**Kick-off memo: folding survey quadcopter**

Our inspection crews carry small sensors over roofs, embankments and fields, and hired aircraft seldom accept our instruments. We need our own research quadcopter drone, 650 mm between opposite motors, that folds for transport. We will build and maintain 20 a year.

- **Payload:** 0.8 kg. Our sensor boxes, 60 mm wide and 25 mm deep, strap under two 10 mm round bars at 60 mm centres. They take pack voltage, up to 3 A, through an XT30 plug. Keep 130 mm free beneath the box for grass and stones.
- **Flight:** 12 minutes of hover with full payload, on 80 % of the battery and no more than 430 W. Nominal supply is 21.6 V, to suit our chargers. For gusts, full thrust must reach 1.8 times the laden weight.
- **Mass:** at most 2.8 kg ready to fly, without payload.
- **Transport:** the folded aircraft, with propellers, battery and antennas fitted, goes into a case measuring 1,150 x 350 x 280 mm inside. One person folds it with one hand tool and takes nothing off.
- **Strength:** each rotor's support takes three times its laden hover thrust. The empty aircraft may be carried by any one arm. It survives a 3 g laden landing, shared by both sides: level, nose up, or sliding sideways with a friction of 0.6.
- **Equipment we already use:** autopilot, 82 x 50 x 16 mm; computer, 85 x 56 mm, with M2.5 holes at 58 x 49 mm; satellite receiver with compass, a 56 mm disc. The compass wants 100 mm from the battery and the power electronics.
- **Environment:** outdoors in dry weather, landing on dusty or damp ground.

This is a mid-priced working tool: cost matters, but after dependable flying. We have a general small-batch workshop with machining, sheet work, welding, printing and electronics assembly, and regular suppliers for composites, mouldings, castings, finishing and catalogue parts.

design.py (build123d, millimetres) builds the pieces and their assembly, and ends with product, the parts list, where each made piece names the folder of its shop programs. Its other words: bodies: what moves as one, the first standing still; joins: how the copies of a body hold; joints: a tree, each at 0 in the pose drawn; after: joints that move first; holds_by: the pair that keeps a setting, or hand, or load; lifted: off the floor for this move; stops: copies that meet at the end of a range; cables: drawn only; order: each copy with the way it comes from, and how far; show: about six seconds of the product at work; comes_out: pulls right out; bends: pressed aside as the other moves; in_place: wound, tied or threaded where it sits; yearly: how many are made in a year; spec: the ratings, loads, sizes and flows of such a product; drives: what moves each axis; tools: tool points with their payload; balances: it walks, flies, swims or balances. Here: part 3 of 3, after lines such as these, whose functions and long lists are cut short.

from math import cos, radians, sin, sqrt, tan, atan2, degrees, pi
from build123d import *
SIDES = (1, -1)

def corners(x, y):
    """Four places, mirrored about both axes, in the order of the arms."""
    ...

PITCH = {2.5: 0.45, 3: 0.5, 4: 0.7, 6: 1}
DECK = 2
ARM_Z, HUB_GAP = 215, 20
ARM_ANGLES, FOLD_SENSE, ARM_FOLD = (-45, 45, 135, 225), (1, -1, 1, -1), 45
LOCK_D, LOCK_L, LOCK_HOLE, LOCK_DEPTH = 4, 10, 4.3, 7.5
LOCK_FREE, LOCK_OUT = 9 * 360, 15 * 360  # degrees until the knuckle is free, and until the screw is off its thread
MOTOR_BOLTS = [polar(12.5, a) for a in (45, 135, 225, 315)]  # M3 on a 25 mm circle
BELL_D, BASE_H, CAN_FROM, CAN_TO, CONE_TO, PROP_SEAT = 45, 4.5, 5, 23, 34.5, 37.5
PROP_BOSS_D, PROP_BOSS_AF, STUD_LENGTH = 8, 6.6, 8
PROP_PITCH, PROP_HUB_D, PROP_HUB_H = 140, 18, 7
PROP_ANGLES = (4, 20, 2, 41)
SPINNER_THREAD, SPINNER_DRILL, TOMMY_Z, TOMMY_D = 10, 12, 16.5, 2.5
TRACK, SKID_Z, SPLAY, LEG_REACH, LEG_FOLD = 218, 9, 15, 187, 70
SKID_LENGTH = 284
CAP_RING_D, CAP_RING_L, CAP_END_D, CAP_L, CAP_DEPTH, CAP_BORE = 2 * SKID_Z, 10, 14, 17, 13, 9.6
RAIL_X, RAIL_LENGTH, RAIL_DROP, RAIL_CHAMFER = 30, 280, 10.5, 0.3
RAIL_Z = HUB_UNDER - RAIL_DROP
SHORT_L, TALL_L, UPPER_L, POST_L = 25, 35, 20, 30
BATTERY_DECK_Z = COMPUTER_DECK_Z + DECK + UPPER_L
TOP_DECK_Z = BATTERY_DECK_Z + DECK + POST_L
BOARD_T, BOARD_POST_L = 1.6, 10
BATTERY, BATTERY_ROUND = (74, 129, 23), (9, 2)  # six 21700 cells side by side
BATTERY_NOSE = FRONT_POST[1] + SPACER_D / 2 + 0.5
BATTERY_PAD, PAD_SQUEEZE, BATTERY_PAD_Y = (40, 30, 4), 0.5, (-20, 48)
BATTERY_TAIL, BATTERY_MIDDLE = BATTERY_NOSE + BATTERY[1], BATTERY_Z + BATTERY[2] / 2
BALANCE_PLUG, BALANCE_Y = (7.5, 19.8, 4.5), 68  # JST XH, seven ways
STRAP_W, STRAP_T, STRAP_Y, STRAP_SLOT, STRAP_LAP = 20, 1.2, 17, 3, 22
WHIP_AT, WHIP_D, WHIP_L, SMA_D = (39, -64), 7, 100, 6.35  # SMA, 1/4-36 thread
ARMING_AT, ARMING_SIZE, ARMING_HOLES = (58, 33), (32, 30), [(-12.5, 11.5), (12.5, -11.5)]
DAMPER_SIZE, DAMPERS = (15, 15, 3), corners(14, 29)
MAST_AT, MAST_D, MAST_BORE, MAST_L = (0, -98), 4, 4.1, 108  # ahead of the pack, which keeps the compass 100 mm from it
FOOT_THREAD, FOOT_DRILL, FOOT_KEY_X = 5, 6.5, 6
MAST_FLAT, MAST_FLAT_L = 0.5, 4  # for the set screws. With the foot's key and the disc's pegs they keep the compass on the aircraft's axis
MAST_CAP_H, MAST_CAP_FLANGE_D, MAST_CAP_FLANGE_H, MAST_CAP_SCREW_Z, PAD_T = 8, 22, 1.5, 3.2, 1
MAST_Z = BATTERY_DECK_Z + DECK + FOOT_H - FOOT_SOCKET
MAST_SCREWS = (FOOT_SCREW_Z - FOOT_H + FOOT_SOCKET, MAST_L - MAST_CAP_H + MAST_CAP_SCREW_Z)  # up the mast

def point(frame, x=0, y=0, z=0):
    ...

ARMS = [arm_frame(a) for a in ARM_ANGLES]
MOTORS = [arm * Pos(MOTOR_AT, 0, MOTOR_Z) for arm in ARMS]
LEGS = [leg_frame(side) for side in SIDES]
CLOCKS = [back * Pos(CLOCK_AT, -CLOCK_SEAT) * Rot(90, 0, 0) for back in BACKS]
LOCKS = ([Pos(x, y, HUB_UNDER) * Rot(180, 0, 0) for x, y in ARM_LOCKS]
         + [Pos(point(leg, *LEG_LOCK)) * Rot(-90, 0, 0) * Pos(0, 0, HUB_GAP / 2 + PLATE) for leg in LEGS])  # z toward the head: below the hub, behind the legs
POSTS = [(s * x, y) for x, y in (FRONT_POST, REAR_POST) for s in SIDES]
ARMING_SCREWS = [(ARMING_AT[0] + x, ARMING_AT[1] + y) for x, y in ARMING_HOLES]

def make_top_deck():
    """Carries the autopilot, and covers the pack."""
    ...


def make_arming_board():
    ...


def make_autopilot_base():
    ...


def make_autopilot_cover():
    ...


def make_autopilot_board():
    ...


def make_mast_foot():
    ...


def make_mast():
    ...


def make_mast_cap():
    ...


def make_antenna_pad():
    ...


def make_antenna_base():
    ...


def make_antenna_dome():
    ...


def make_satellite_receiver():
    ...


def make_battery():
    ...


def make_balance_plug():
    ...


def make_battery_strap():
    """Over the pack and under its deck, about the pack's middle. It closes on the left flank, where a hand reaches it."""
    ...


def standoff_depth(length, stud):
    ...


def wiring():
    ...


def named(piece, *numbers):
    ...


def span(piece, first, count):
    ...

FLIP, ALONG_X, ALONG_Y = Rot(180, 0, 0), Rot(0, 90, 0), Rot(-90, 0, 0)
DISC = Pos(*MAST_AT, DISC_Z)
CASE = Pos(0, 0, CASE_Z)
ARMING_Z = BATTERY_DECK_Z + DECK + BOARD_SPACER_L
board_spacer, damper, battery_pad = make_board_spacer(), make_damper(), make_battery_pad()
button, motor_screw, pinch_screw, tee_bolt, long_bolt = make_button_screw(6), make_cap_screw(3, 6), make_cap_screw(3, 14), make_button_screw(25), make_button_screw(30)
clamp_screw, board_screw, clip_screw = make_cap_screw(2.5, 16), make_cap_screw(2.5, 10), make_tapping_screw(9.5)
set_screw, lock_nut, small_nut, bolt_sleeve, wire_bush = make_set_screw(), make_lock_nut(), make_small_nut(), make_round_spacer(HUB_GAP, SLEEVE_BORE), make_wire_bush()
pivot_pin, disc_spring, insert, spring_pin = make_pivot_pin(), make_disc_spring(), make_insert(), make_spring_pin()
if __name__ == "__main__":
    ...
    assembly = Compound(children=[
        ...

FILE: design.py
        *[Pos(x, y, BATTERY_DECK_Z) * FLIP * button for x, y in POSTS + [MAST_AT]],  # Deck screw
        Pos(*ARMING_AT, ARMING_Z) * make_arming_board(),  # Arming board-1
        *[Pos(x, y, BATTERY_DECK_Z + DECK) * board_spacer for x, y in ARMING_SCREWS],  # Board spacer
        *[Pos(x, y, ARMING_Z + BOARD_T) * board_screw for x, y in ARMING_SCREWS],  # Board screw
        *[Pos(x, y, BATTERY_DECK_Z) * FLIP * small_nut for x, y in ARMING_SCREWS],  # Board nut
        Pos(0, BATTERY_NOSE + BATTERY[1] / 2, BATTERY_MIDDLE) * make_battery(),  # Battery-1
        Pos(BATTERY[0] / 2, BALANCE_Y, BATTERY_MIDDLE) * Rot(0, 90, 0) * Rot(0, 0, 180) * make_balance_plug(),  # Balance plug-1
        Pos(0, STRAP_Y, BATTERY_MIDDLE) * make_battery_strap(),  # Battery strap-1
        *[Pos(0, y, BATTERY_DECK_Z + DECK) * battery_pad for y in BATTERY_PAD_Y],  # Battery pad
        Pos(0, 0, TOP_DECK_Z) * make_top_deck(),  # Top deck-1
        *[Pos(x, y, TOP_DECK_Z + DECK) * button for x, y in POSTS],  # Deck screw
        *[Pos(x, y, TOP_DECK_Z + DECK) * damper for x, y in DAMPERS],  # Damper
        CASE * make_autopilot_base(),  # Autopilot base-1
        CASE * make_autopilot_board(),  # Autopilot board-1
        CASE * make_autopilot_cover(),  # Autopilot cover-1
        Pos(*MAST_AT, BATTERY_DECK_Z + DECK) * make_mast_foot(),  # Mast foot-1
        Pos(MAST_AT[0] + FOOT_KEY_X, MAST_AT[1], BATTERY_DECK_Z) * spring_pin,  # Spring pin-5
        Pos(*MAST_AT, MAST_Z) * make_mast(),  # Mast-1
        Pos(*MAST_AT, MAST_Z + MAST_L - MAST_CAP_H) * make_mast_cap(),  # Mast cap-1
        *[Pos(*MAST_AT, MAST_Z + z) * ALONG_Y * Pos(0, 0, MAST_D / 2 - MAST_FLAT + 3) * set_screw for z in MAST_SCREWS],  # Set screw
        Pos(*MAST_AT, MAST_Z + MAST_L) * make_antenna_pad(),  # Antenna pad-1
        DISC * make_antenna_base(),  # Antenna base-1
        DISC * make_satellite_receiver(),  # Satellite receiver-1
        DISC * make_antenna_dome(),  # Antenna dome-1
    ])


def made(folder, material, finish, **more):
    return {"folder": folder, "material": material, "finish": finish, **more}


def bought(name, material, finish, grams, **more):
    return {"bought": name, "material": material, "finish": finish, "grams": grams, **more}


def thread(d, start, end, male=False, pitch=None, **more):
    return {"male": male, "d": d, "pitch": pitch or PITCH[d], "from": list(start), "to": list(end), **more}


def standoff(length, grams, stud=0):
    depth = standoff_depth(length, stud)
    foot = thread(3, (0, 0, -1.5 * PITCH[3]), (0, 0, -stud), male=True) if stud else thread(3, (0, 0, 0), (0, 0, depth))
    name = f"male-female hexagon standoff M3 x {length} + {stud}" if stud else f"hexagon standoff M3 x {length}, female-female"
    return bought(f"{name}, 5.5 across flats, brass", "brass", "brass", grams, threads=[foot, thread(3, (0, 0, length), (0, 0, length - depth))])


def round_spacer(length, grams, finish="aluminium"):
    return bought(f"aluminium round spacer M3 x {length}, threaded, outside 6", "aluminium", finish, grams, threads=[thread(3, (0, 0, 0), (0, 0, length))])


def propeller_nut(hand, finish):
    return bought(f"propeller spinner nut M6, {hand}, aluminium", "aluminium", finish, 3.3, threads=[thread(6, (0, 0, 0), (0, 0, SPINNER_THREAD))])


def put(copies, way=None, travel=15):
    copies = [copies] if isinstance(copies, str) else copies
    return {"put": copies, "from": list(way), "travel": travel} if way else {"put": copies}


def group(name, *steps):
    return {"group": name, "steps": list(steps)}


def way(frame, x=0, y=0, z=0):
    """A direction of a limb's frame, in the hub's."""
    return tuple(Vector(point(frame, x, y, z)) - frame.position)


ABOVE, BELOW, FRONT, REAR = (0, 0, 1), (0, 0, -1), (0, -1, 0), (0, 1, 0)
ALUMINIUM, LAMINATE = "aluminium 6061-T6", "phenolic laminate"
DARK, DARK_PLASTIC = "#26282b anodised", "#2b2d30 plastic"
MOTOR = "brushless outrunner motor 3812, 380 KV, 22.2 V 16 A, sensorless, M6 propeller stud, in pairs: right-hand anticlockwise, left-hand clockwise"
PACK = "lithium-ion battery 6S1P of 21700 cells, 21.6 V 5 Ah, 70 A, 100 A for 10 s, with balance lead"
AUTOPILOT = "autopilot in its case 82 x 50 x 16, 5 V 2 W, with gyroscopes, accelerometers and barometer"
SATELLITE_PUCK = "GNSS receiver with compass and patch antenna in a 56 mm mast-top case, 5 V 0.3 W"
BLUE_WEBBING = "#3a3f9e fabric"


def stator_parts(k):
    return [f"Motor {part}-{k + 1}" for part in ("base", "stator", "winding")] + span("Motor bearing", 2 * k + 1, 2)


def bell_parts(k):
    return [f"Motor {part}-{k + 1}" for part in ("magnet ring", "bell", "shaft", "circlip")]


def propeller_parts(k):
    return [f"Propeller {('CCW', 'CW')[k % 2]}-{k // 2 + 1}", f"{('Silver spinner nut', 'Black spinner nut')[k % 2]}-{k // 2 + 1}"]


def clamps(k, half):
    return span(f"{('Blue', 'Orange')[k % 2]} {half} clamp", 2 * (k // 2) + 1, 2)


def arm_knuckle(k):
    return f"{('Mirrored knuckle', 'Knuckle')[k % 2]}-{k // 2 + 1}"


def arm_body(k):
    single = ("Arm tube", "Wire bush", "Motor plate", "Knuckle insert", "Clocking screw with thread lock", "Pinch screw", "Lock nut", "Spring pin")
    return ([f"{piece}-{k + 1}" for piece in single] + [arm_knuckle(k)] + clamps(k, "upper") + clamps(k, "lower")
            + span("Clamp screw", 4 * k + 1, 4) + span("Motor screw with thread lock", 4 * k + 1, 4) + stator_parts(k))


def leg_body(k):
    return ([f"{piece}-{k + 1}" for piece in ("Leg tube", "Leg knuckle", "Leg bolt", "Tee", "Skid")] + [f"Lock nut-{k + 13}"]
            + span("Skid cap", 2 * k + 1, 2) + span("Tee bolt", 2 * k + 1, 2) + span("Lock nut", 2 * k + 9, 2))


def spring_steps(first, count, side):
    """Two disc springs onto each of these pivot pins, into the knuckle's pocket."""
    return [put(span("Disc spring", first + 6 * layer, count), side, 8) for layer in range(2)]


def arm_steps(k):
    n, (outer, inner), inward, fold_side = k + 1, clamps(k, "lower"), way(ARMS[k], x=-1), way(CLOCKS[k], z=1)
    return [group(f"motor {n}", put(f"Motor plate-{n}"), put(stator_parts(k) + bell_parts(k), ABOVE), put(span("Motor screw with thread lock", 4 * k + 1, 4), BELOW)),
            group(f"knuckle {n}", put(arm_knuckle(k)), put(f"Knuckle insert-{n}", fold_side, 8)),
            group(f"clamp {n}", put(inner), put(f"Spring pin-{n}", BELOW, 8)),
            group(f"arm {n}", put(f"Arm tube-{n}"), put(f"Wire bush-{n}", way(ARMS[k], x=1)), put(f"Tube clip-{n}", inward, 35), put(f"@knuckle {n}", inward, 20),
                  put(f"Clocking screw with thread lock-{n}", fold_side), put(f"Lock nut-{n}", ABOVE, 10), put(f"Pinch screw-{n}", BELOW, 22),
                  put(f"@clamp {n}", BELOW), put(outer, BELOW), put(clamps(k, "upper"), ABOVE), put(f"@motor {n}", ABOVE, 20), put(span("Clamp screw", 4 * k + 1, 4), ABOVE, 45))]


def cheek(n):
    return f"@cheek {n}" if n in LOCK_CHEEKS else f"Leg cheek-{n}"


def leg_steps(k):
    n, leg = k + 1, LEGS[k]
    near, far, inboard, outboard = way(leg, z=-1), way(leg, z=1), way(leg, y=1), way(leg, y=-1)
    return [group(f"leg {n}", put(f"Tee-{n}"), put(f"Skid-{n}", far, SKID_LENGTH / 2 + 20), put(f"Leg tube-{n}", way(leg, x=-1), 30),
                  put(span("Tee bolt", 2 * k + 1, 2), inboard, 30), put(span("Lock nut", 2 * k + 9, 2), outboard),
                  put(f"Skid cap-{2 * k + 1}", far, 20), put(f"Skid cap-{2 * k + 2}", near, 20),
                  put(f"Leg knuckle-{n}", way(leg, x=-1), 35), put(f"Leg bolt-{n}", outboard, 30), put(f"Lock nut-{k + 13}", inboard)),
            group(f"cheek {LOCK_CHEEKS[k]}", put(f"Leg cheek-{LOCK_CHEEKS[k]}"), put(f"Clinch nut-{k + 5}", REAR, 8)),
            group(f"gear {n}", put(cheek(2 * k + 1)), put([f"Pivot pin-{k + 5}", f"Leg stop-{n}"], far),
                  put([f"Pivot screw with thread lock-{k + 5}", f"Stop screw with thread lock-{n}"], near),
                  put(f"@leg {n}", far, 30), *spring_steps(k + 5, 1, far), put(f"Leg bracket-{n}", far, 30), put(cheek(2 * k + 2), far),
                  put([f"Pivot screw with thread lock-{k + 11}", f"Stop screw with thread lock-{k + 3}"], far),
                  put(span("Bracket bolt", 2 * k + 7, 2), FRONT, 35), put(span("Lock nut", 2 * k + 5, 2), REAR))]


def rail_steps(k):
    n, front, rear = k + 1, (1, 4)[k], (2, 3)[k]
    return [group(f"hanger {h}", put(f"Rail hanger-{h}"), put(f"Rail grommet-{h}", FRONT)) for h in (front, rear)] + [
        group(f"rail {n}", put(f"Payload rail-{n}"), put(f"@hanger {front}", FRONT, 80), put(f"@hanger {rear}", REAR, 80))]


def controller_steps(k):
    return group(f"controller {k + 1}", put(f"Speed controller-{k + 1}"), put(f"MR30 socket-{k + 1}", (-corners(1, 1)[k][0], 0, 0), 20))


def rotors_turn(turns):
    return {f"rotor {k + 1}": 360 * turns for k in range(4)}


STUD = ((0, 0, PROP_SEAT + PROP_HUB_H - 1), (0, 0, PROP_SEAT + PROP_HUB_H + STUD_LENGTH))
FOLDED = {f"rotor {k + 1}": sense * ((ARM_ANGLES[k] - PROP_ANGLES[k] + 90) % 180 - 90) for k, sense in enumerate(FOLD_SENSE)}  # blades along their arms
FOLDS = {**{f"arm fold {n}": ARM_FOLD for n in range(1, 5)}, **{f"leg fold {n}": LEG_FOLD for n in (1, 2)}}
LOCK_JOINTS = [fold.replace("fold", "lock") for fold in FOLDS]
LOCK_CHEEKS = (2, 3)  # the rear ones
LOCK_PLATES = ["Lower hub plate-1"] * 4 + named("Leg cheek", *LOCK_CHEEKS)
LOCK_SCREWS = span("Lock screw with thread lock patch", 1, 6)

product = {
    "name": "Research quadcopter drone, 650 mm folding frame",
    "yearly": 20,
    "pieces": {
        "Lower hub plate": made("lower_hub_plate", ALUMINIUM, DARK),
        "Upper hub plate": made("upper_hub_plate", ALUMINIUM, DARK),
        "Pivot pin": made("pivot_pin", ALUMINIUM, DARK),
        "Knuckle": made("knuckle", "PA12", DARK_PLASTIC),
        "Mirrored knuckle": made("mirrored_knuckle", "PA12", DARK_PLASTIC),
        "Leg knuckle": made("leg_knuckle", "PA12", DARK_PLASTIC),
        "Tube clip": made("tube_clip", "PA12", DARK_PLASTIC, flexible=True),
        "Fold stop": made("fold_stop", "PA12", "#4a52a8 plastic"),
        "Arm tube": made("arm_tube", ALUMINIUM, DARK),
        "Wire bush": made("wire_bush", "silicone", "black rubber"),
        "Blue upper clamp": made("upper_clamp", ALUMINIUM, "#7388c4 anodised"),
        "Blue lower clamp": made("lower_clamp", ALUMINIUM, "#7388c4 anodised"),
        "Orange upper clamp": made("upper_clamp", ALUMINIUM, "#d9662e anodised"),
        "Orange lower clamp": made("lower_clamp", ALUMINIUM, "#d9662e anodised"),
        "Motor plate": made("motor_plate", ALUMINIUM, DARK),
        "Leg bracket": made("leg_bracket", ALUMINIUM, DARK),
        "Leg cheek": made("leg_cheek", ALUMINIUM, DARK),
        "Leg tube": made("leg_tube", ALUMINIUM, DARK),
        "Tee": made("tee", "PA12", DARK_PLASTIC),
        "Skid": made("skid", ALUMINIUM, DARK),
        "Rail hanger": made("rail_hanger", ALUMINIUM, DARK),
        "Payload rail": made("payload_rail", ALUMINIUM, DARK),
        "Controller deck": made("controller_deck", LAMINATE, DARK_PLASTIC),
        "Computer deck": made("computer_deck", LAMINATE, DARK_PLASTIC),
        "Battery deck": made("battery_deck", LAMINATE, DARK_PLASTIC),
        "Top deck": made("top_deck", LAMINATE, DARK_PLASTIC),
        "Battery pad": made("battery_pad", "foam", "black foam"),
        "Power board": made("power_board", "FR4", "#8f1d1d plastic"),
        "Arming board": made("arming_board", "FR4", "#1d5a32 plastic"),
        "Damper": made("damper", "foam", "black foam"),
        "Mast foot": made("mast_foot", ALUMINIUM, DARK),
        "Mast": made("mast", ALUMINIUM, "#6a6c70 anodised"),
        "Mast cap": made("mast_cap", ALUMINIUM, "aluminium"),
        "Antenna pad": made("antenna_pad", "foam", "black foam"),

        "Motor base": bought(MOTOR, "aluminium 7075", DARK, 17, threads=[thread(3, (x, y, 0), (x, y, BASE_H)) for x, y in MOTOR_BOLTS]),
        "Motor stator": bought(MOTOR, "silicon steel", "steel", 42),
        "Motor winding": bought(MOTOR, "copper", "copper", 24),
        "Motor bearing": bought(MOTOR, "bearing steel", "steel", 1),
        "Motor magnet ring": bought(MOTOR, "steel with neodymium magnets", "#202124 paint", 42),
        "Motor bell": bought(MOTOR, "aluminium 7075", DARK, 12, threads=[thread(6, *STUD, male=True)]),
        "Motor shaft": bought(MOTOR, "hardened steel", "steel", 3.3),
        "Motor circlip": bought(MOTOR, "spring steel", "blackened steel", 0.1),
        "Propeller CCW": bought("propeller 15 x 5.5 inch, anticlockwise, 8 mm bore with flats", "carbon fibre", "#2a2b2c plastic", 23),
        "Propeller CW": bought("propeller 15 x 5.5 inch, clockwise, 8 mm bore with flats", "carbon fibre", "#2a2b2c plastic", 23),
        "Silver spinner nut": propeller_nut("right-hand", "aluminium"),
        "Black spinner nut": propeller_nut("left-hand", DARK),
        "Speed controller": bought("brushless speed controller 40 A, 25.2 V, three-phase, in a shrink sleeve", "FR4", "#dcb93c plastic", 24),
        # A flight pack has no cut-out, which would drop the aircraft: the charger balances its cells, and the autopilot watches voltage and current.
        "Battery": bought(PACK, "lithium-ion", "#a9aeb0 plastic", 450),
        "Balance plug": bought(PACK, "PA6", "white plastic", 0.6),
        "Battery strap": bought("hook-and-loop battery strap 20 x 230, with a sewn eye", "fabric", "#6f7475 fabric", 6, flexible=True),
        "Front payload strap": bought("hook-and-loop strap 25 x 250, with a sewn eye", "fabric", BLUE_WEBBING, 5, flexible=True),
        "Rear payload strap": bought("hook-and-loop strap 25 x 250, with a sewn eye", "fabric", BLUE_WEBBING, 5, flexible=True),
        "XT60 socket": bought("XT60 board socket, upright, 60 A", "PA6", "#dcb93c plastic", 3.5),
        "XT60 plug": bought("XT60 cable plug, side entry, 60 A", "PA6", "#dcb93c plastic", 4),
        "XT90 socket": bought("XT90PW-M board socket, right angle, with anchor tabs, 90 A", "PA6", "#dcb93c plastic", 8),
        "XT90 plug": bought("XT90-S anti-spark cable plug, 90 A", "PA6", "#dcb93c plastic", 8),
        "XT30 socket": bought("XT30 board socket, upright, 15 A", "PA6", "#dcb93c plastic", 1),
        "XT30 plug": bought("XT30 cable plug, 15 A", "PA6", "#dcb93c plastic", 1),
        "MR30 socket": bought("MR30 three-pole board socket, right angle, 30 A peak", "PA6", "#1a1a1a plastic", 1.6),
        "MR30 plug": bought("MR30 three-pole cable plug, 30 A peak", "PA6", "#1a1a1a plastic", 1.4),
        "Header plug": bought("crimp housing 2 x 5, 2.54 mm, side entry, with contacts", "PA6", "black plastic", 1),
        "Payload socket": bought("XT30 cable socket, 15 A", "PA6", "#1a1a1a plastic", 1.5),
        "Autopilot regulator": bought("switching regulator module 25.2 V to 5.2 V 3 A, sleeved", "FR4", "#b03030 plastic", 14),
        "Autopilot base": bought(AUTOPILOT, "ABS", DARK_PLASTIC, 8),
        "Autopilot board": bought(AUTOPILOT, "FR4", "#d8d4c8 plastic", 18),
        "Autopilot cover": bought(AUTOPILOT, "ABS", DARK_PLASTIC, 10),
        "Companion computer": bought("single-board computer 85 x 56, 5 V 6 W", "FR4", "#23302a plastic", 46),
        "Telemetry radio": bought("telemetry radio module 868 MHz, 5 V 0.5 W", "ABS", "#1c1d20 plastic", 14),
        "Control receiver": bought("radio control receiver 2.4 GHz, 5 V 0.3 W", "ABS", "#1c1d20 plastic", 8),
        "Antenna base": bought(SATELLITE_PUCK, "ABS", DARK_PLASTIC, 4.5),
        "Satellite receiver": bought(SATELLITE_PUCK, "FR4", "#1d5a32 plastic", 16),
        "Antenna dome": bought(SATELLITE_PUCK, "ABS", DARK_PLASTIC, 4.5),
        "Antenna socket": bought("SMA bulkhead jack, right angle, with nut", "brass", "brass", 4, threads=[thread(SMA_D, (0, 0, 0), (0, 0, 9), male=True, pitch=0.706)]),
        "Antenna socket nut": bought("SMA panel nut 1/4-36", "brass", "brass", 0.4, threads=[thread(SMA_D, (0, 0, 0), (0, 0, 2), pitch=0.706)]),
        "Whip antenna": bought("whip antenna 868 MHz, SMA, 100 mm", "TPE", "#303234 plastic", 8, threads=[thread(SMA_D, (0, 0, 0), (0, 0, 5), pitch=0.706)]),
        "Skid cap": bought("rubber end cap for a 10 mm skid tube, ring 18", "rubber", "black rubber", 2.6),
        "Rail grommet": bought("rubber damping ring for a 10 mm payload rail, 14 mm hole, 6 mm hanger", "rubber", "black rubber", 1.3),
        "Socket tie": bought("cable tie 2.5 x 100, nylon, 80 N", "nylon", "black plastic", 0.2, flexible=True),
        "Controller tie": bought("cable tie 2.5 x 100, nylon, 80 N", "nylon", "#dcc878 plastic", 0.3, flexible=True),
        "Disc spring": bought("disc spring DIN 2093 B, 12.5 x 6.2 x 0.5, 293 N", "spring steel 51CrV4", "blackened steel", 0.36),
        "Clinch nut": {"bought": "CLINCH M4", "finish": "blackened steel"},
        "Lock screw with thread lock patch": {"bought": "ISO7380 M4x10", "finish": "blackened steel"},
        "Hub spacer": round_spacer(HUB_GAP, 1.21),
        "Leg stop": round_spacer(HUB_GAP, 1.21, DARK),
        "Deck post": round_spacer(POST_L, 1.82),
        "Spring pin": bought("slotted spring pin ISO 8752 2 x 4, heavy duty", "spring steel", "blackened steel", 0.06, flexible=True),
        "Knuckle insert": {"bought": "INSERT M3x4"},
        "Bolt sleeve": bought("aluminium round spacer M3 x 20, plain, outside 6", "aluminium", "aluminium", 1.09),
        "Board spacer": bought("nylon round spacer M2.5 x 3, plain, outside 6", "nylon", DARK_PLASTIC, 0.08),
        "Short standoff": standoff(SHORT_L, 4.82),
        "Tall standoff": standoff(TALL_L, 7),
        "Upper standoff": standoff(UPPER_L, 4.45, stud=6),
        "Board post": standoff(BOARD_POST_L, 1.76),
        "Hub screw with thread lock": {"bought": "ISO7380 M3x6"},
        "Deck screw": {"bought": "ISO7380 M3x6"},
        "Motor screw with thread lock": {"bought": "ISO4762 M3x6"},
        "Pivot screw with thread lock": {"bought": "ISO7380 M3x6", "finish": "blackened steel"},
        "Stop screw with thread lock": {"bought": "ISO7380 M3x6", "finish": "blackened steel"},
        "Clocking screw with thread lock": {"bought": "ISO7380 M3x6", "finish": "blackened steel"},
        "Pinch screw": {"bought": "ISO4762 M3x14"},
        "Leg bolt": {"bought": "ISO7380 M3x25", "finish": "blackened steel"},
        "Tee bolt": {"bought": "ISO7380 M3x25", "finish": "blackened steel"},
        "Bracket bolt": {"bought": "ISO7380 M3x30", "finish": "blackened steel"},
        "Clamp screw": {"bought": "ISO4762 M2.5x16"},
        "Board screw": {"bought": "ISO4762 M2.5x10"},
        "Clip screw": {"bought": "TAPPING 2.9x9.5", "finish": "blackened steel"},
        "Set screw": {"bought": "ISO4026 M3x3"},
        "Lock nut": {"bought": "ISO10511 M3", "finish": "blackened steel"},
        "Board nut": {"bought": "ISO4032 M2.5"},
    },
    "bodies": {
        "frame": ["Lower hub plate-1"],
        **{f"arm {k + 1}": arm_body(k) for k in range(4)},
        **{f"rotor {k + 1}": bell_parts(k) + propeller_parts(k) for k in range(4)},
        **{f"leg {k + 1}": leg_body(k) for k in range(2)},
        **{f"lock {k + 1}": [screw] for k, screw in enumerate(LOCK_SCREWS)},
    },
    "joins": [
        *[[arm_knuckle(k), f"Arm tube-{k + 1}", "clamp"] for k in range(4)],
        *[[f"Knuckle insert-{k + 1}", arm_knuckle(k), "press"] for k in range(4)],
        *[[f"Spring pin-{k + 1}", clamps(k, "lower")[1], "press"] for k in range(4)],
        ["Spring pin-5", "Mast foot-1", "press"],
        *[[clamp, f"Arm tube-{k + 1}", "clamp"] for k in range(4) for clamp in clamps(k, "lower")],
        *[[f"Skid cap-{n + 1}", f"Skid-{n // 2 + 1}", "press"] for n in range(4)],
        *[[f"Wire bush-{n}", f"Arm tube-{n}", "press"] for n in range(1, 5)],
        *[[f"Rail grommet-{n + 1}", f"Payload rail-{n // 2 + 1}", "press"] for n in range(4)],
        *[[f"Clinch nut-{k + 1}", plate, "press"] for k, plate in enumerate(LOCK_PLATES)],
        *[[f"XT60 socket-{n}", "Power board-1", "solder"] for n in range(1, 5)],
        ["XT90 socket-1", "Power board-1", "solder"],
        ["XT30 socket-1", "Power board-1", "solder"],
        *[[f"MR30 socket-{n}", f"Speed controller-{n}", "solder"] for n in range(1, 5)],
        # The plugs are held by their sprung contacts, and pull out by hand
        *[[f"XT60 plug-{n}", f"XT60 socket-{n}", "press"] for n in range(1, 5)],
        *[[f"MR30 plug-{n}", f"MR30 socket-{n}", "press"] for n in range(1, 5)],
        ["XT90 plug-1", "XT90 socket-1", "press"],
        ["XT30 plug-1", "XT30 socket-1", "press"],
        ["Header plug-1", "Companion computer-1", "press"],
        # Every glued join is double-sided tape, which peels off for a change
        *[[f"Speed controller-{n + 1}", "Controller deck-1", "glue"] for n in range(4)],
        *[[f"Damper-{n}", other, "glue"] for n in range(1, 5) for other in ("Top deck-1", "Autopilot base-1")],
        *[[f"Battery pad-{n}", "Battery deck-1", "glue"] for n in (1, 2)],
        ["Antenna pad-1", "Mast cap-1", "glue"],
        ["Antenna pad-1", "Antenna base-1", "glue"],
        ["Autopilot regulator-1", "Lower hub plate-1", "glue"],
        ["Payload socket-1", "Lower hub plate-1", "glue"],
        *[["Socket tie-1", other, "tie"] for other in ("Payload socket-1", "Lower hub plate-1")],
        *[[f"Controller tie-{n}", other, "tie"] for n in range(1, 5) for other in (f"Speed controller-{n}", "Controller deck-1")],
        ["Telemetry radio-1", "Computer deck-1", "glue"],
        ["Control receiver-1", "Computer deck-1", "glue"],
        # The straps close with hook and loop, and open by hand
        *[["Battery strap-1", other, "tie"] for other in ("Battery-1", "Battery deck-1")],
        *[[f"{end} payload strap-1", f"Payload rail-{n}", "tie"] for end in ("Front", "Rear") for n in (1, 2)],
    ],
    "joints": [
        *[{"name": name, "type": "screw", "pitch": PITCH[LOCK_D], "on": "frame", "moves": f"lock {k + 1}", "at": point(LOCKS[k]), "axis": way(LOCKS[k], z=1),
           "range": [0, LOCK_OUT], "comes_out": True} for k, name in enumerate(LOCK_JOINTS)],
        *[{"name": f"arm fold {k + 1}", "type": "hinge", "on": "frame", "moves": f"arm {k + 1}", "at": point(ARMS[k]), "axis": [0, 0, FOLD_SENSE[k]],
           "range": [0, ARM_FOLD], "holds_by": [LOCK_SCREWS[k], arm_knuckle(k)], "after": {LOCK_JOINTS[k]: LOCK_FREE, **FOLDED}} for k in range(4)],
        *[{"name": f"rotor {k + 1}", "type": "hinge", "on": f"arm {k + 1}", "moves": f"rotor {k + 1}", "at": point(MOTORS[k]), "axis": [0, 0, FOLD_SENSE[k]]} for k in range(4)],
        *[{"name": f"leg fold {k + 1}", "type": "hinge", "on": "frame", "moves": f"leg {k + 1}", "at": point(LEGS[k]), "axis": way(LEGS[k], z=-1),
           "range": [0, LEG_FOLD], "holds_by": [LOCK_SCREWS[k + 4], f"Leg knuckle-{k + 1}"], "after": {LOCK_JOINTS[k + 4]: LOCK_FREE}, "lifted": True} for k in range(2)],
    ],
    "stops": [
        *[{"joint": name, "at": 0, "between": [LOCK_SCREWS[k], f"Clinch nut-{k + 1}"]} for k, name in enumerate(LOCK_JOINTS)],
        *[{"joint": f"arm fold {k + 1}", "at": 0, "between": [f"Arm tube-{k + 1}", f"Tube clip-{k + 1}"]} for k in range(4)],
        *[{"joint": f"arm fold {k + 1}", "at": ARM_FOLD, "between": [f"Arm tube-{k + 1}", f"Fold stop-{k // 2 + 1}"]} for k in range(4)],
        *[{"joint": f"leg fold {n}", "at": 0, "between": [f"Leg knuckle-{n}", f"Leg stop-{n}"]} for n in (1, 2)],
        *[{"joint": f"leg fold {n}", "at": LEG_FOLD, "between": [f"Leg knuckle-{n}", f"Leg bracket-{n}"]} for n in (1, 2)],
    ],
    "bends": [[f"Tube clip-{n}", f"Arm tube-{n}"] for n in range(1, 5)],
    # Direct drive. 380 rpm/V gives 0.025 N m/A and 8,200 rpm unloaded at 21.6 V.
    "drives": [{"joint": f"rotor {k + 1}", "by": [f"Motor stator-{k + 1}", f"Motor magnet ring-{k + 1}"], "rated": 0.4, "peak": 0.5, "speed": 8200 * 6, "brake": False} for k in range(4)],
    "tools": [{"on": "Payload rail-1", "at": [RAIL_X, 0, RAIL_Z], "payload_kg": 0.8}],
    "balances": True,
    # Supply rails
    #   21.6 V, 20 A in laden hover and 85 A with every motor at its peak: battery, 10 AWG leads, XT90 plug (the isolator), five shunts, four XT60 sockets.
    #     The 125 A fuse opens on a short only.
    #   5.2 V, 3 A: the regulator in the hub, behind a 2 A fuse, feeds the autopilot, and through it the radios, the satellite receiver and the arming board.
    #   5 V, 3 A: the converter on the power board, behind a 2 A fuse and with a clamp diode, feeds the companion computer.
    #   21.6 V, 3 A, behind a 5 A fuse: from an XT30 pair under the power board to the payload socket at the back of the hub.
    # Motor n: speed controller n (40 A), MR30 plug n, three 18 AWG phase wires through arm n; 16 AWG from XT60 socket n, throttle lead from the power board.
    # Sensors: current and voltage reach the autopilot in the white loom, with the four throttles; satellite receiver and compass by their own cable.
    # Stopping: the arming button and the transmitter's kill channel make the autopilot cut all throttles. The motors have no brakes or encoders.
    "cables": wiring(),
    # A motor's plug is soldered on at the bench, once its wires are through the arm; it passes the upper plate's slot.
    # Each wire is laid as its piece goes in, and every screw in a metal thread without a lock nut gets medium thread lock
    "order": [
        *[step for k in range(4) for step in arm_steps(k)],
        *[step for k in range(2) for step in leg_steps(k) + rail_steps(k)],
        *[controller_steps(k) for k in range(4)],
        group("lower plate", put("Lower hub plate-1"), put(span("Clinch nut", 1, 4), BELOW, 8)),
        group("upper plate", put("Upper hub plate-1"), put(span("Short standoff", 1, 4) + span("Tall standoff", 1, 4) + span("Board post", 1, 4), ABOVE), put(span("Deck screw", 1, 12), BELOW)),
        group("power board", put("Power board-1"), put(span("XT60 socket", 1, 4) + ["XT90 socket-1"], ABOVE), put("XT30 socket-1", BELOW), put("XT30 plug-1", BELOW)),
        group("controller deck", put("Controller deck-1"), *[put(f"@controller {n}", BELOW) for n in range(1, 5)], {"put": span("Controller tie", 1, 4), "in_place": "tied"},
              put("Antenna socket-1", BELOW), put("Antenna socket nut-1", ABOVE)),
        group("computer deck", put("Computer deck-1"), put(span("Board spacer", 1, 4), ABOVE), put("Companion computer-1", ABOVE), put(span("Board screw", 1, 4), ABOVE, 25),
              put(span("Board nut", 1, 4), BELOW), put(["Telemetry radio-1", "Control receiver-1", "Header plug-1"], ABOVE, 25)),
        group("mast foot", put("Mast foot-1"), put("Spring pin-5", BELOW, 8)),
        group("battery deck", put("Battery deck-1"), put(span("Deck post", 1, 4) + span("Battery pad", 1, 2), ABOVE), put("@mast foot", ABOVE), put(span("Deck screw", 25, 5), BELOW),
              put(span("Board spacer", 5, 2), ABOVE), put("Arming board-1", ABOVE), put(span("Board screw", 5, 2), ABOVE), put(span("Board nut", 5, 2), BELOW)),
        put("@lower plate"),
        put(span("Hub spacer", 1, 6) + span("Pivot pin", 1, 4) + ["Payload socket-1"], ABOVE),
        {"put": ["Socket tie-1"], "in_place": "tied"},
        put(span("Hub screw with thread lock", 1, 6) + span("Pivot screw with thread lock", 1, 4), BELOW),
        *[put(f"@arm {n}", ABOVE, 30) for n in range(1, 5)],
        *spring_steps(1, 4, ABOVE),
        put(span("Clip screw", 1, 8), BELOW),
        put("@rail 1", BELOW),
        put("@rail 2", BELOW),
        put(span("Hub screw with thread lock", 13, 8), ABOVE, 30),
        put(span("Fold stop", 1, 2) + ["Autopilot regulator-1"], ABOVE, 30),
        put(span("Bolt sleeve", 1, 6), ABOVE, 30),
        put("@upper plate", ABOVE, 50),
        put(span("Hub screw with thread lock", 7, 6) + span("Clip screw", 9, 8) + span("Pivot screw with thread lock", 7, 4), ABOVE, 45),
        put("@gear 1", (1, 0, 0), 60),
        put("@gear 2", (-1, 0, 0), 60),
        put(span("Bracket bolt", 1, 6), ABOVE, 45),
        put(LOCK_SCREWS[:4], BELOW),
        put(LOCK_SCREWS[4:], REAR),
        put("@power board", ABOVE, 40),
        put(span("Deck screw", 13, 4), ABOVE, 30),
        put("@controller deck", ABOVE, 40),
        put(span("Deck screw", 17, 4), ABOVE),
        put(span("XT60 plug", 1, 4), ABOVE, 25),
        *[{"put": span("MR30 plug", 2 * k + 1, 2), "path": [[-side * 13, 0, 0], [0, 0, 25]]} for k, side in enumerate(SIDES)],
        put("@computer deck", ABOVE),
        put(span("Upper standoff", 1, 4), ABOVE, 25),
        put("@battery deck", ABOVE),
        put(span("Deck screw", 21, 4), ABOVE, 35),
        put("Top deck-1", ABOVE),
        put(span("Deck screw", 30, 4), ABOVE),
        put(span("Damper", 1, 4), ABOVE),
        put(["Autopilot base-1", "Autopilot board-1", "Autopilot cover-1"], ABOVE),
        put("Mast-1", ABOVE, 30),
        put("Mast cap-1", ABOVE),
        put(span("Set screw", 1, 2), REAR),
        put("Antenna pad-1", ABOVE),
        put(["Antenna base-1", "Satellite receiver-1", "Antenna dome-1"], ABOVE),
        put("Whip antenna-1", ABOVE),
        put(["Battery-1", "Balance plug-1"], REAR, 170),
        {"put": ["Battery strap-1", "Front payload strap-1", "Rear payload strap-1"], "in_place": "wound"},
        put("XT90 plug-1", REAR, 20),
        put([propeller_parts(k)[0] for k in range(4)], ABOVE, 25),
        put([propeller_parts(k)[1] for k in range(4)], ABOVE),
    ],
    "show": [
        {"move": rotors_turn(1), "seconds": 0.8},
        {"move": rotors_turn(10), "seconds": 2.4, "steady": True},
        {"move": {name: 360 * 11 + angle for name, angle in FOLDED.items()}, "seconds": 0.7},
        {"move": dict.fromkeys(LOCK_JOINTS, LOCK_FREE), "seconds": 0.4},
        {"move": FOLDS, "seconds": 1.1},
        {"move": dict.fromkeys(FOLDS, 0), "seconds": 1.1},
        {"move": dict.fromkeys(LOCK_JOINTS, 0), "seconds": 0.4},
    ],
    # The loads are an arm's proof thrust, the aircraft carried by one arm, and a 3 g landing: the payload, and one leg's share level, nose up and drifting.
    "spec": {"grams": 2500, "volts": 21.6, "watts": 430, "run_hours": 0.2, "use": "outdoor",
             "loads": [{"on": "Motor plate-1", "newtons": 24.5, "way": ABOVE, "at": point(MOTORS[0])},
                       {"on": "Motor plate-1", "newtons": 24.5, "way": way(ARMS[0], y=1), "at": point(MOTORS[0])},
                       {"on": "Payload rail-1", "newtons": 24, "way": BELOW, "at": [RAIL_X, 0, RAIL_Z]},
                       {"on": "Skid-1", "newtons": 48, "way": ABOVE, "at": [TRACK / 2, 0, SKID_Z]},
                       {"on": "Skid-1", "newtons": 48, "way": ABOVE, "at": [TRACK / 2, SKID_LENGTH / 2 - CAP_DEPTH, SKID_Z]},
                       {"on": "Skid-1", "newtons": 56, "way": (0.51, 0, 0.86), "at": [TRACK / 2, 0, SKID_Z]}]},
}
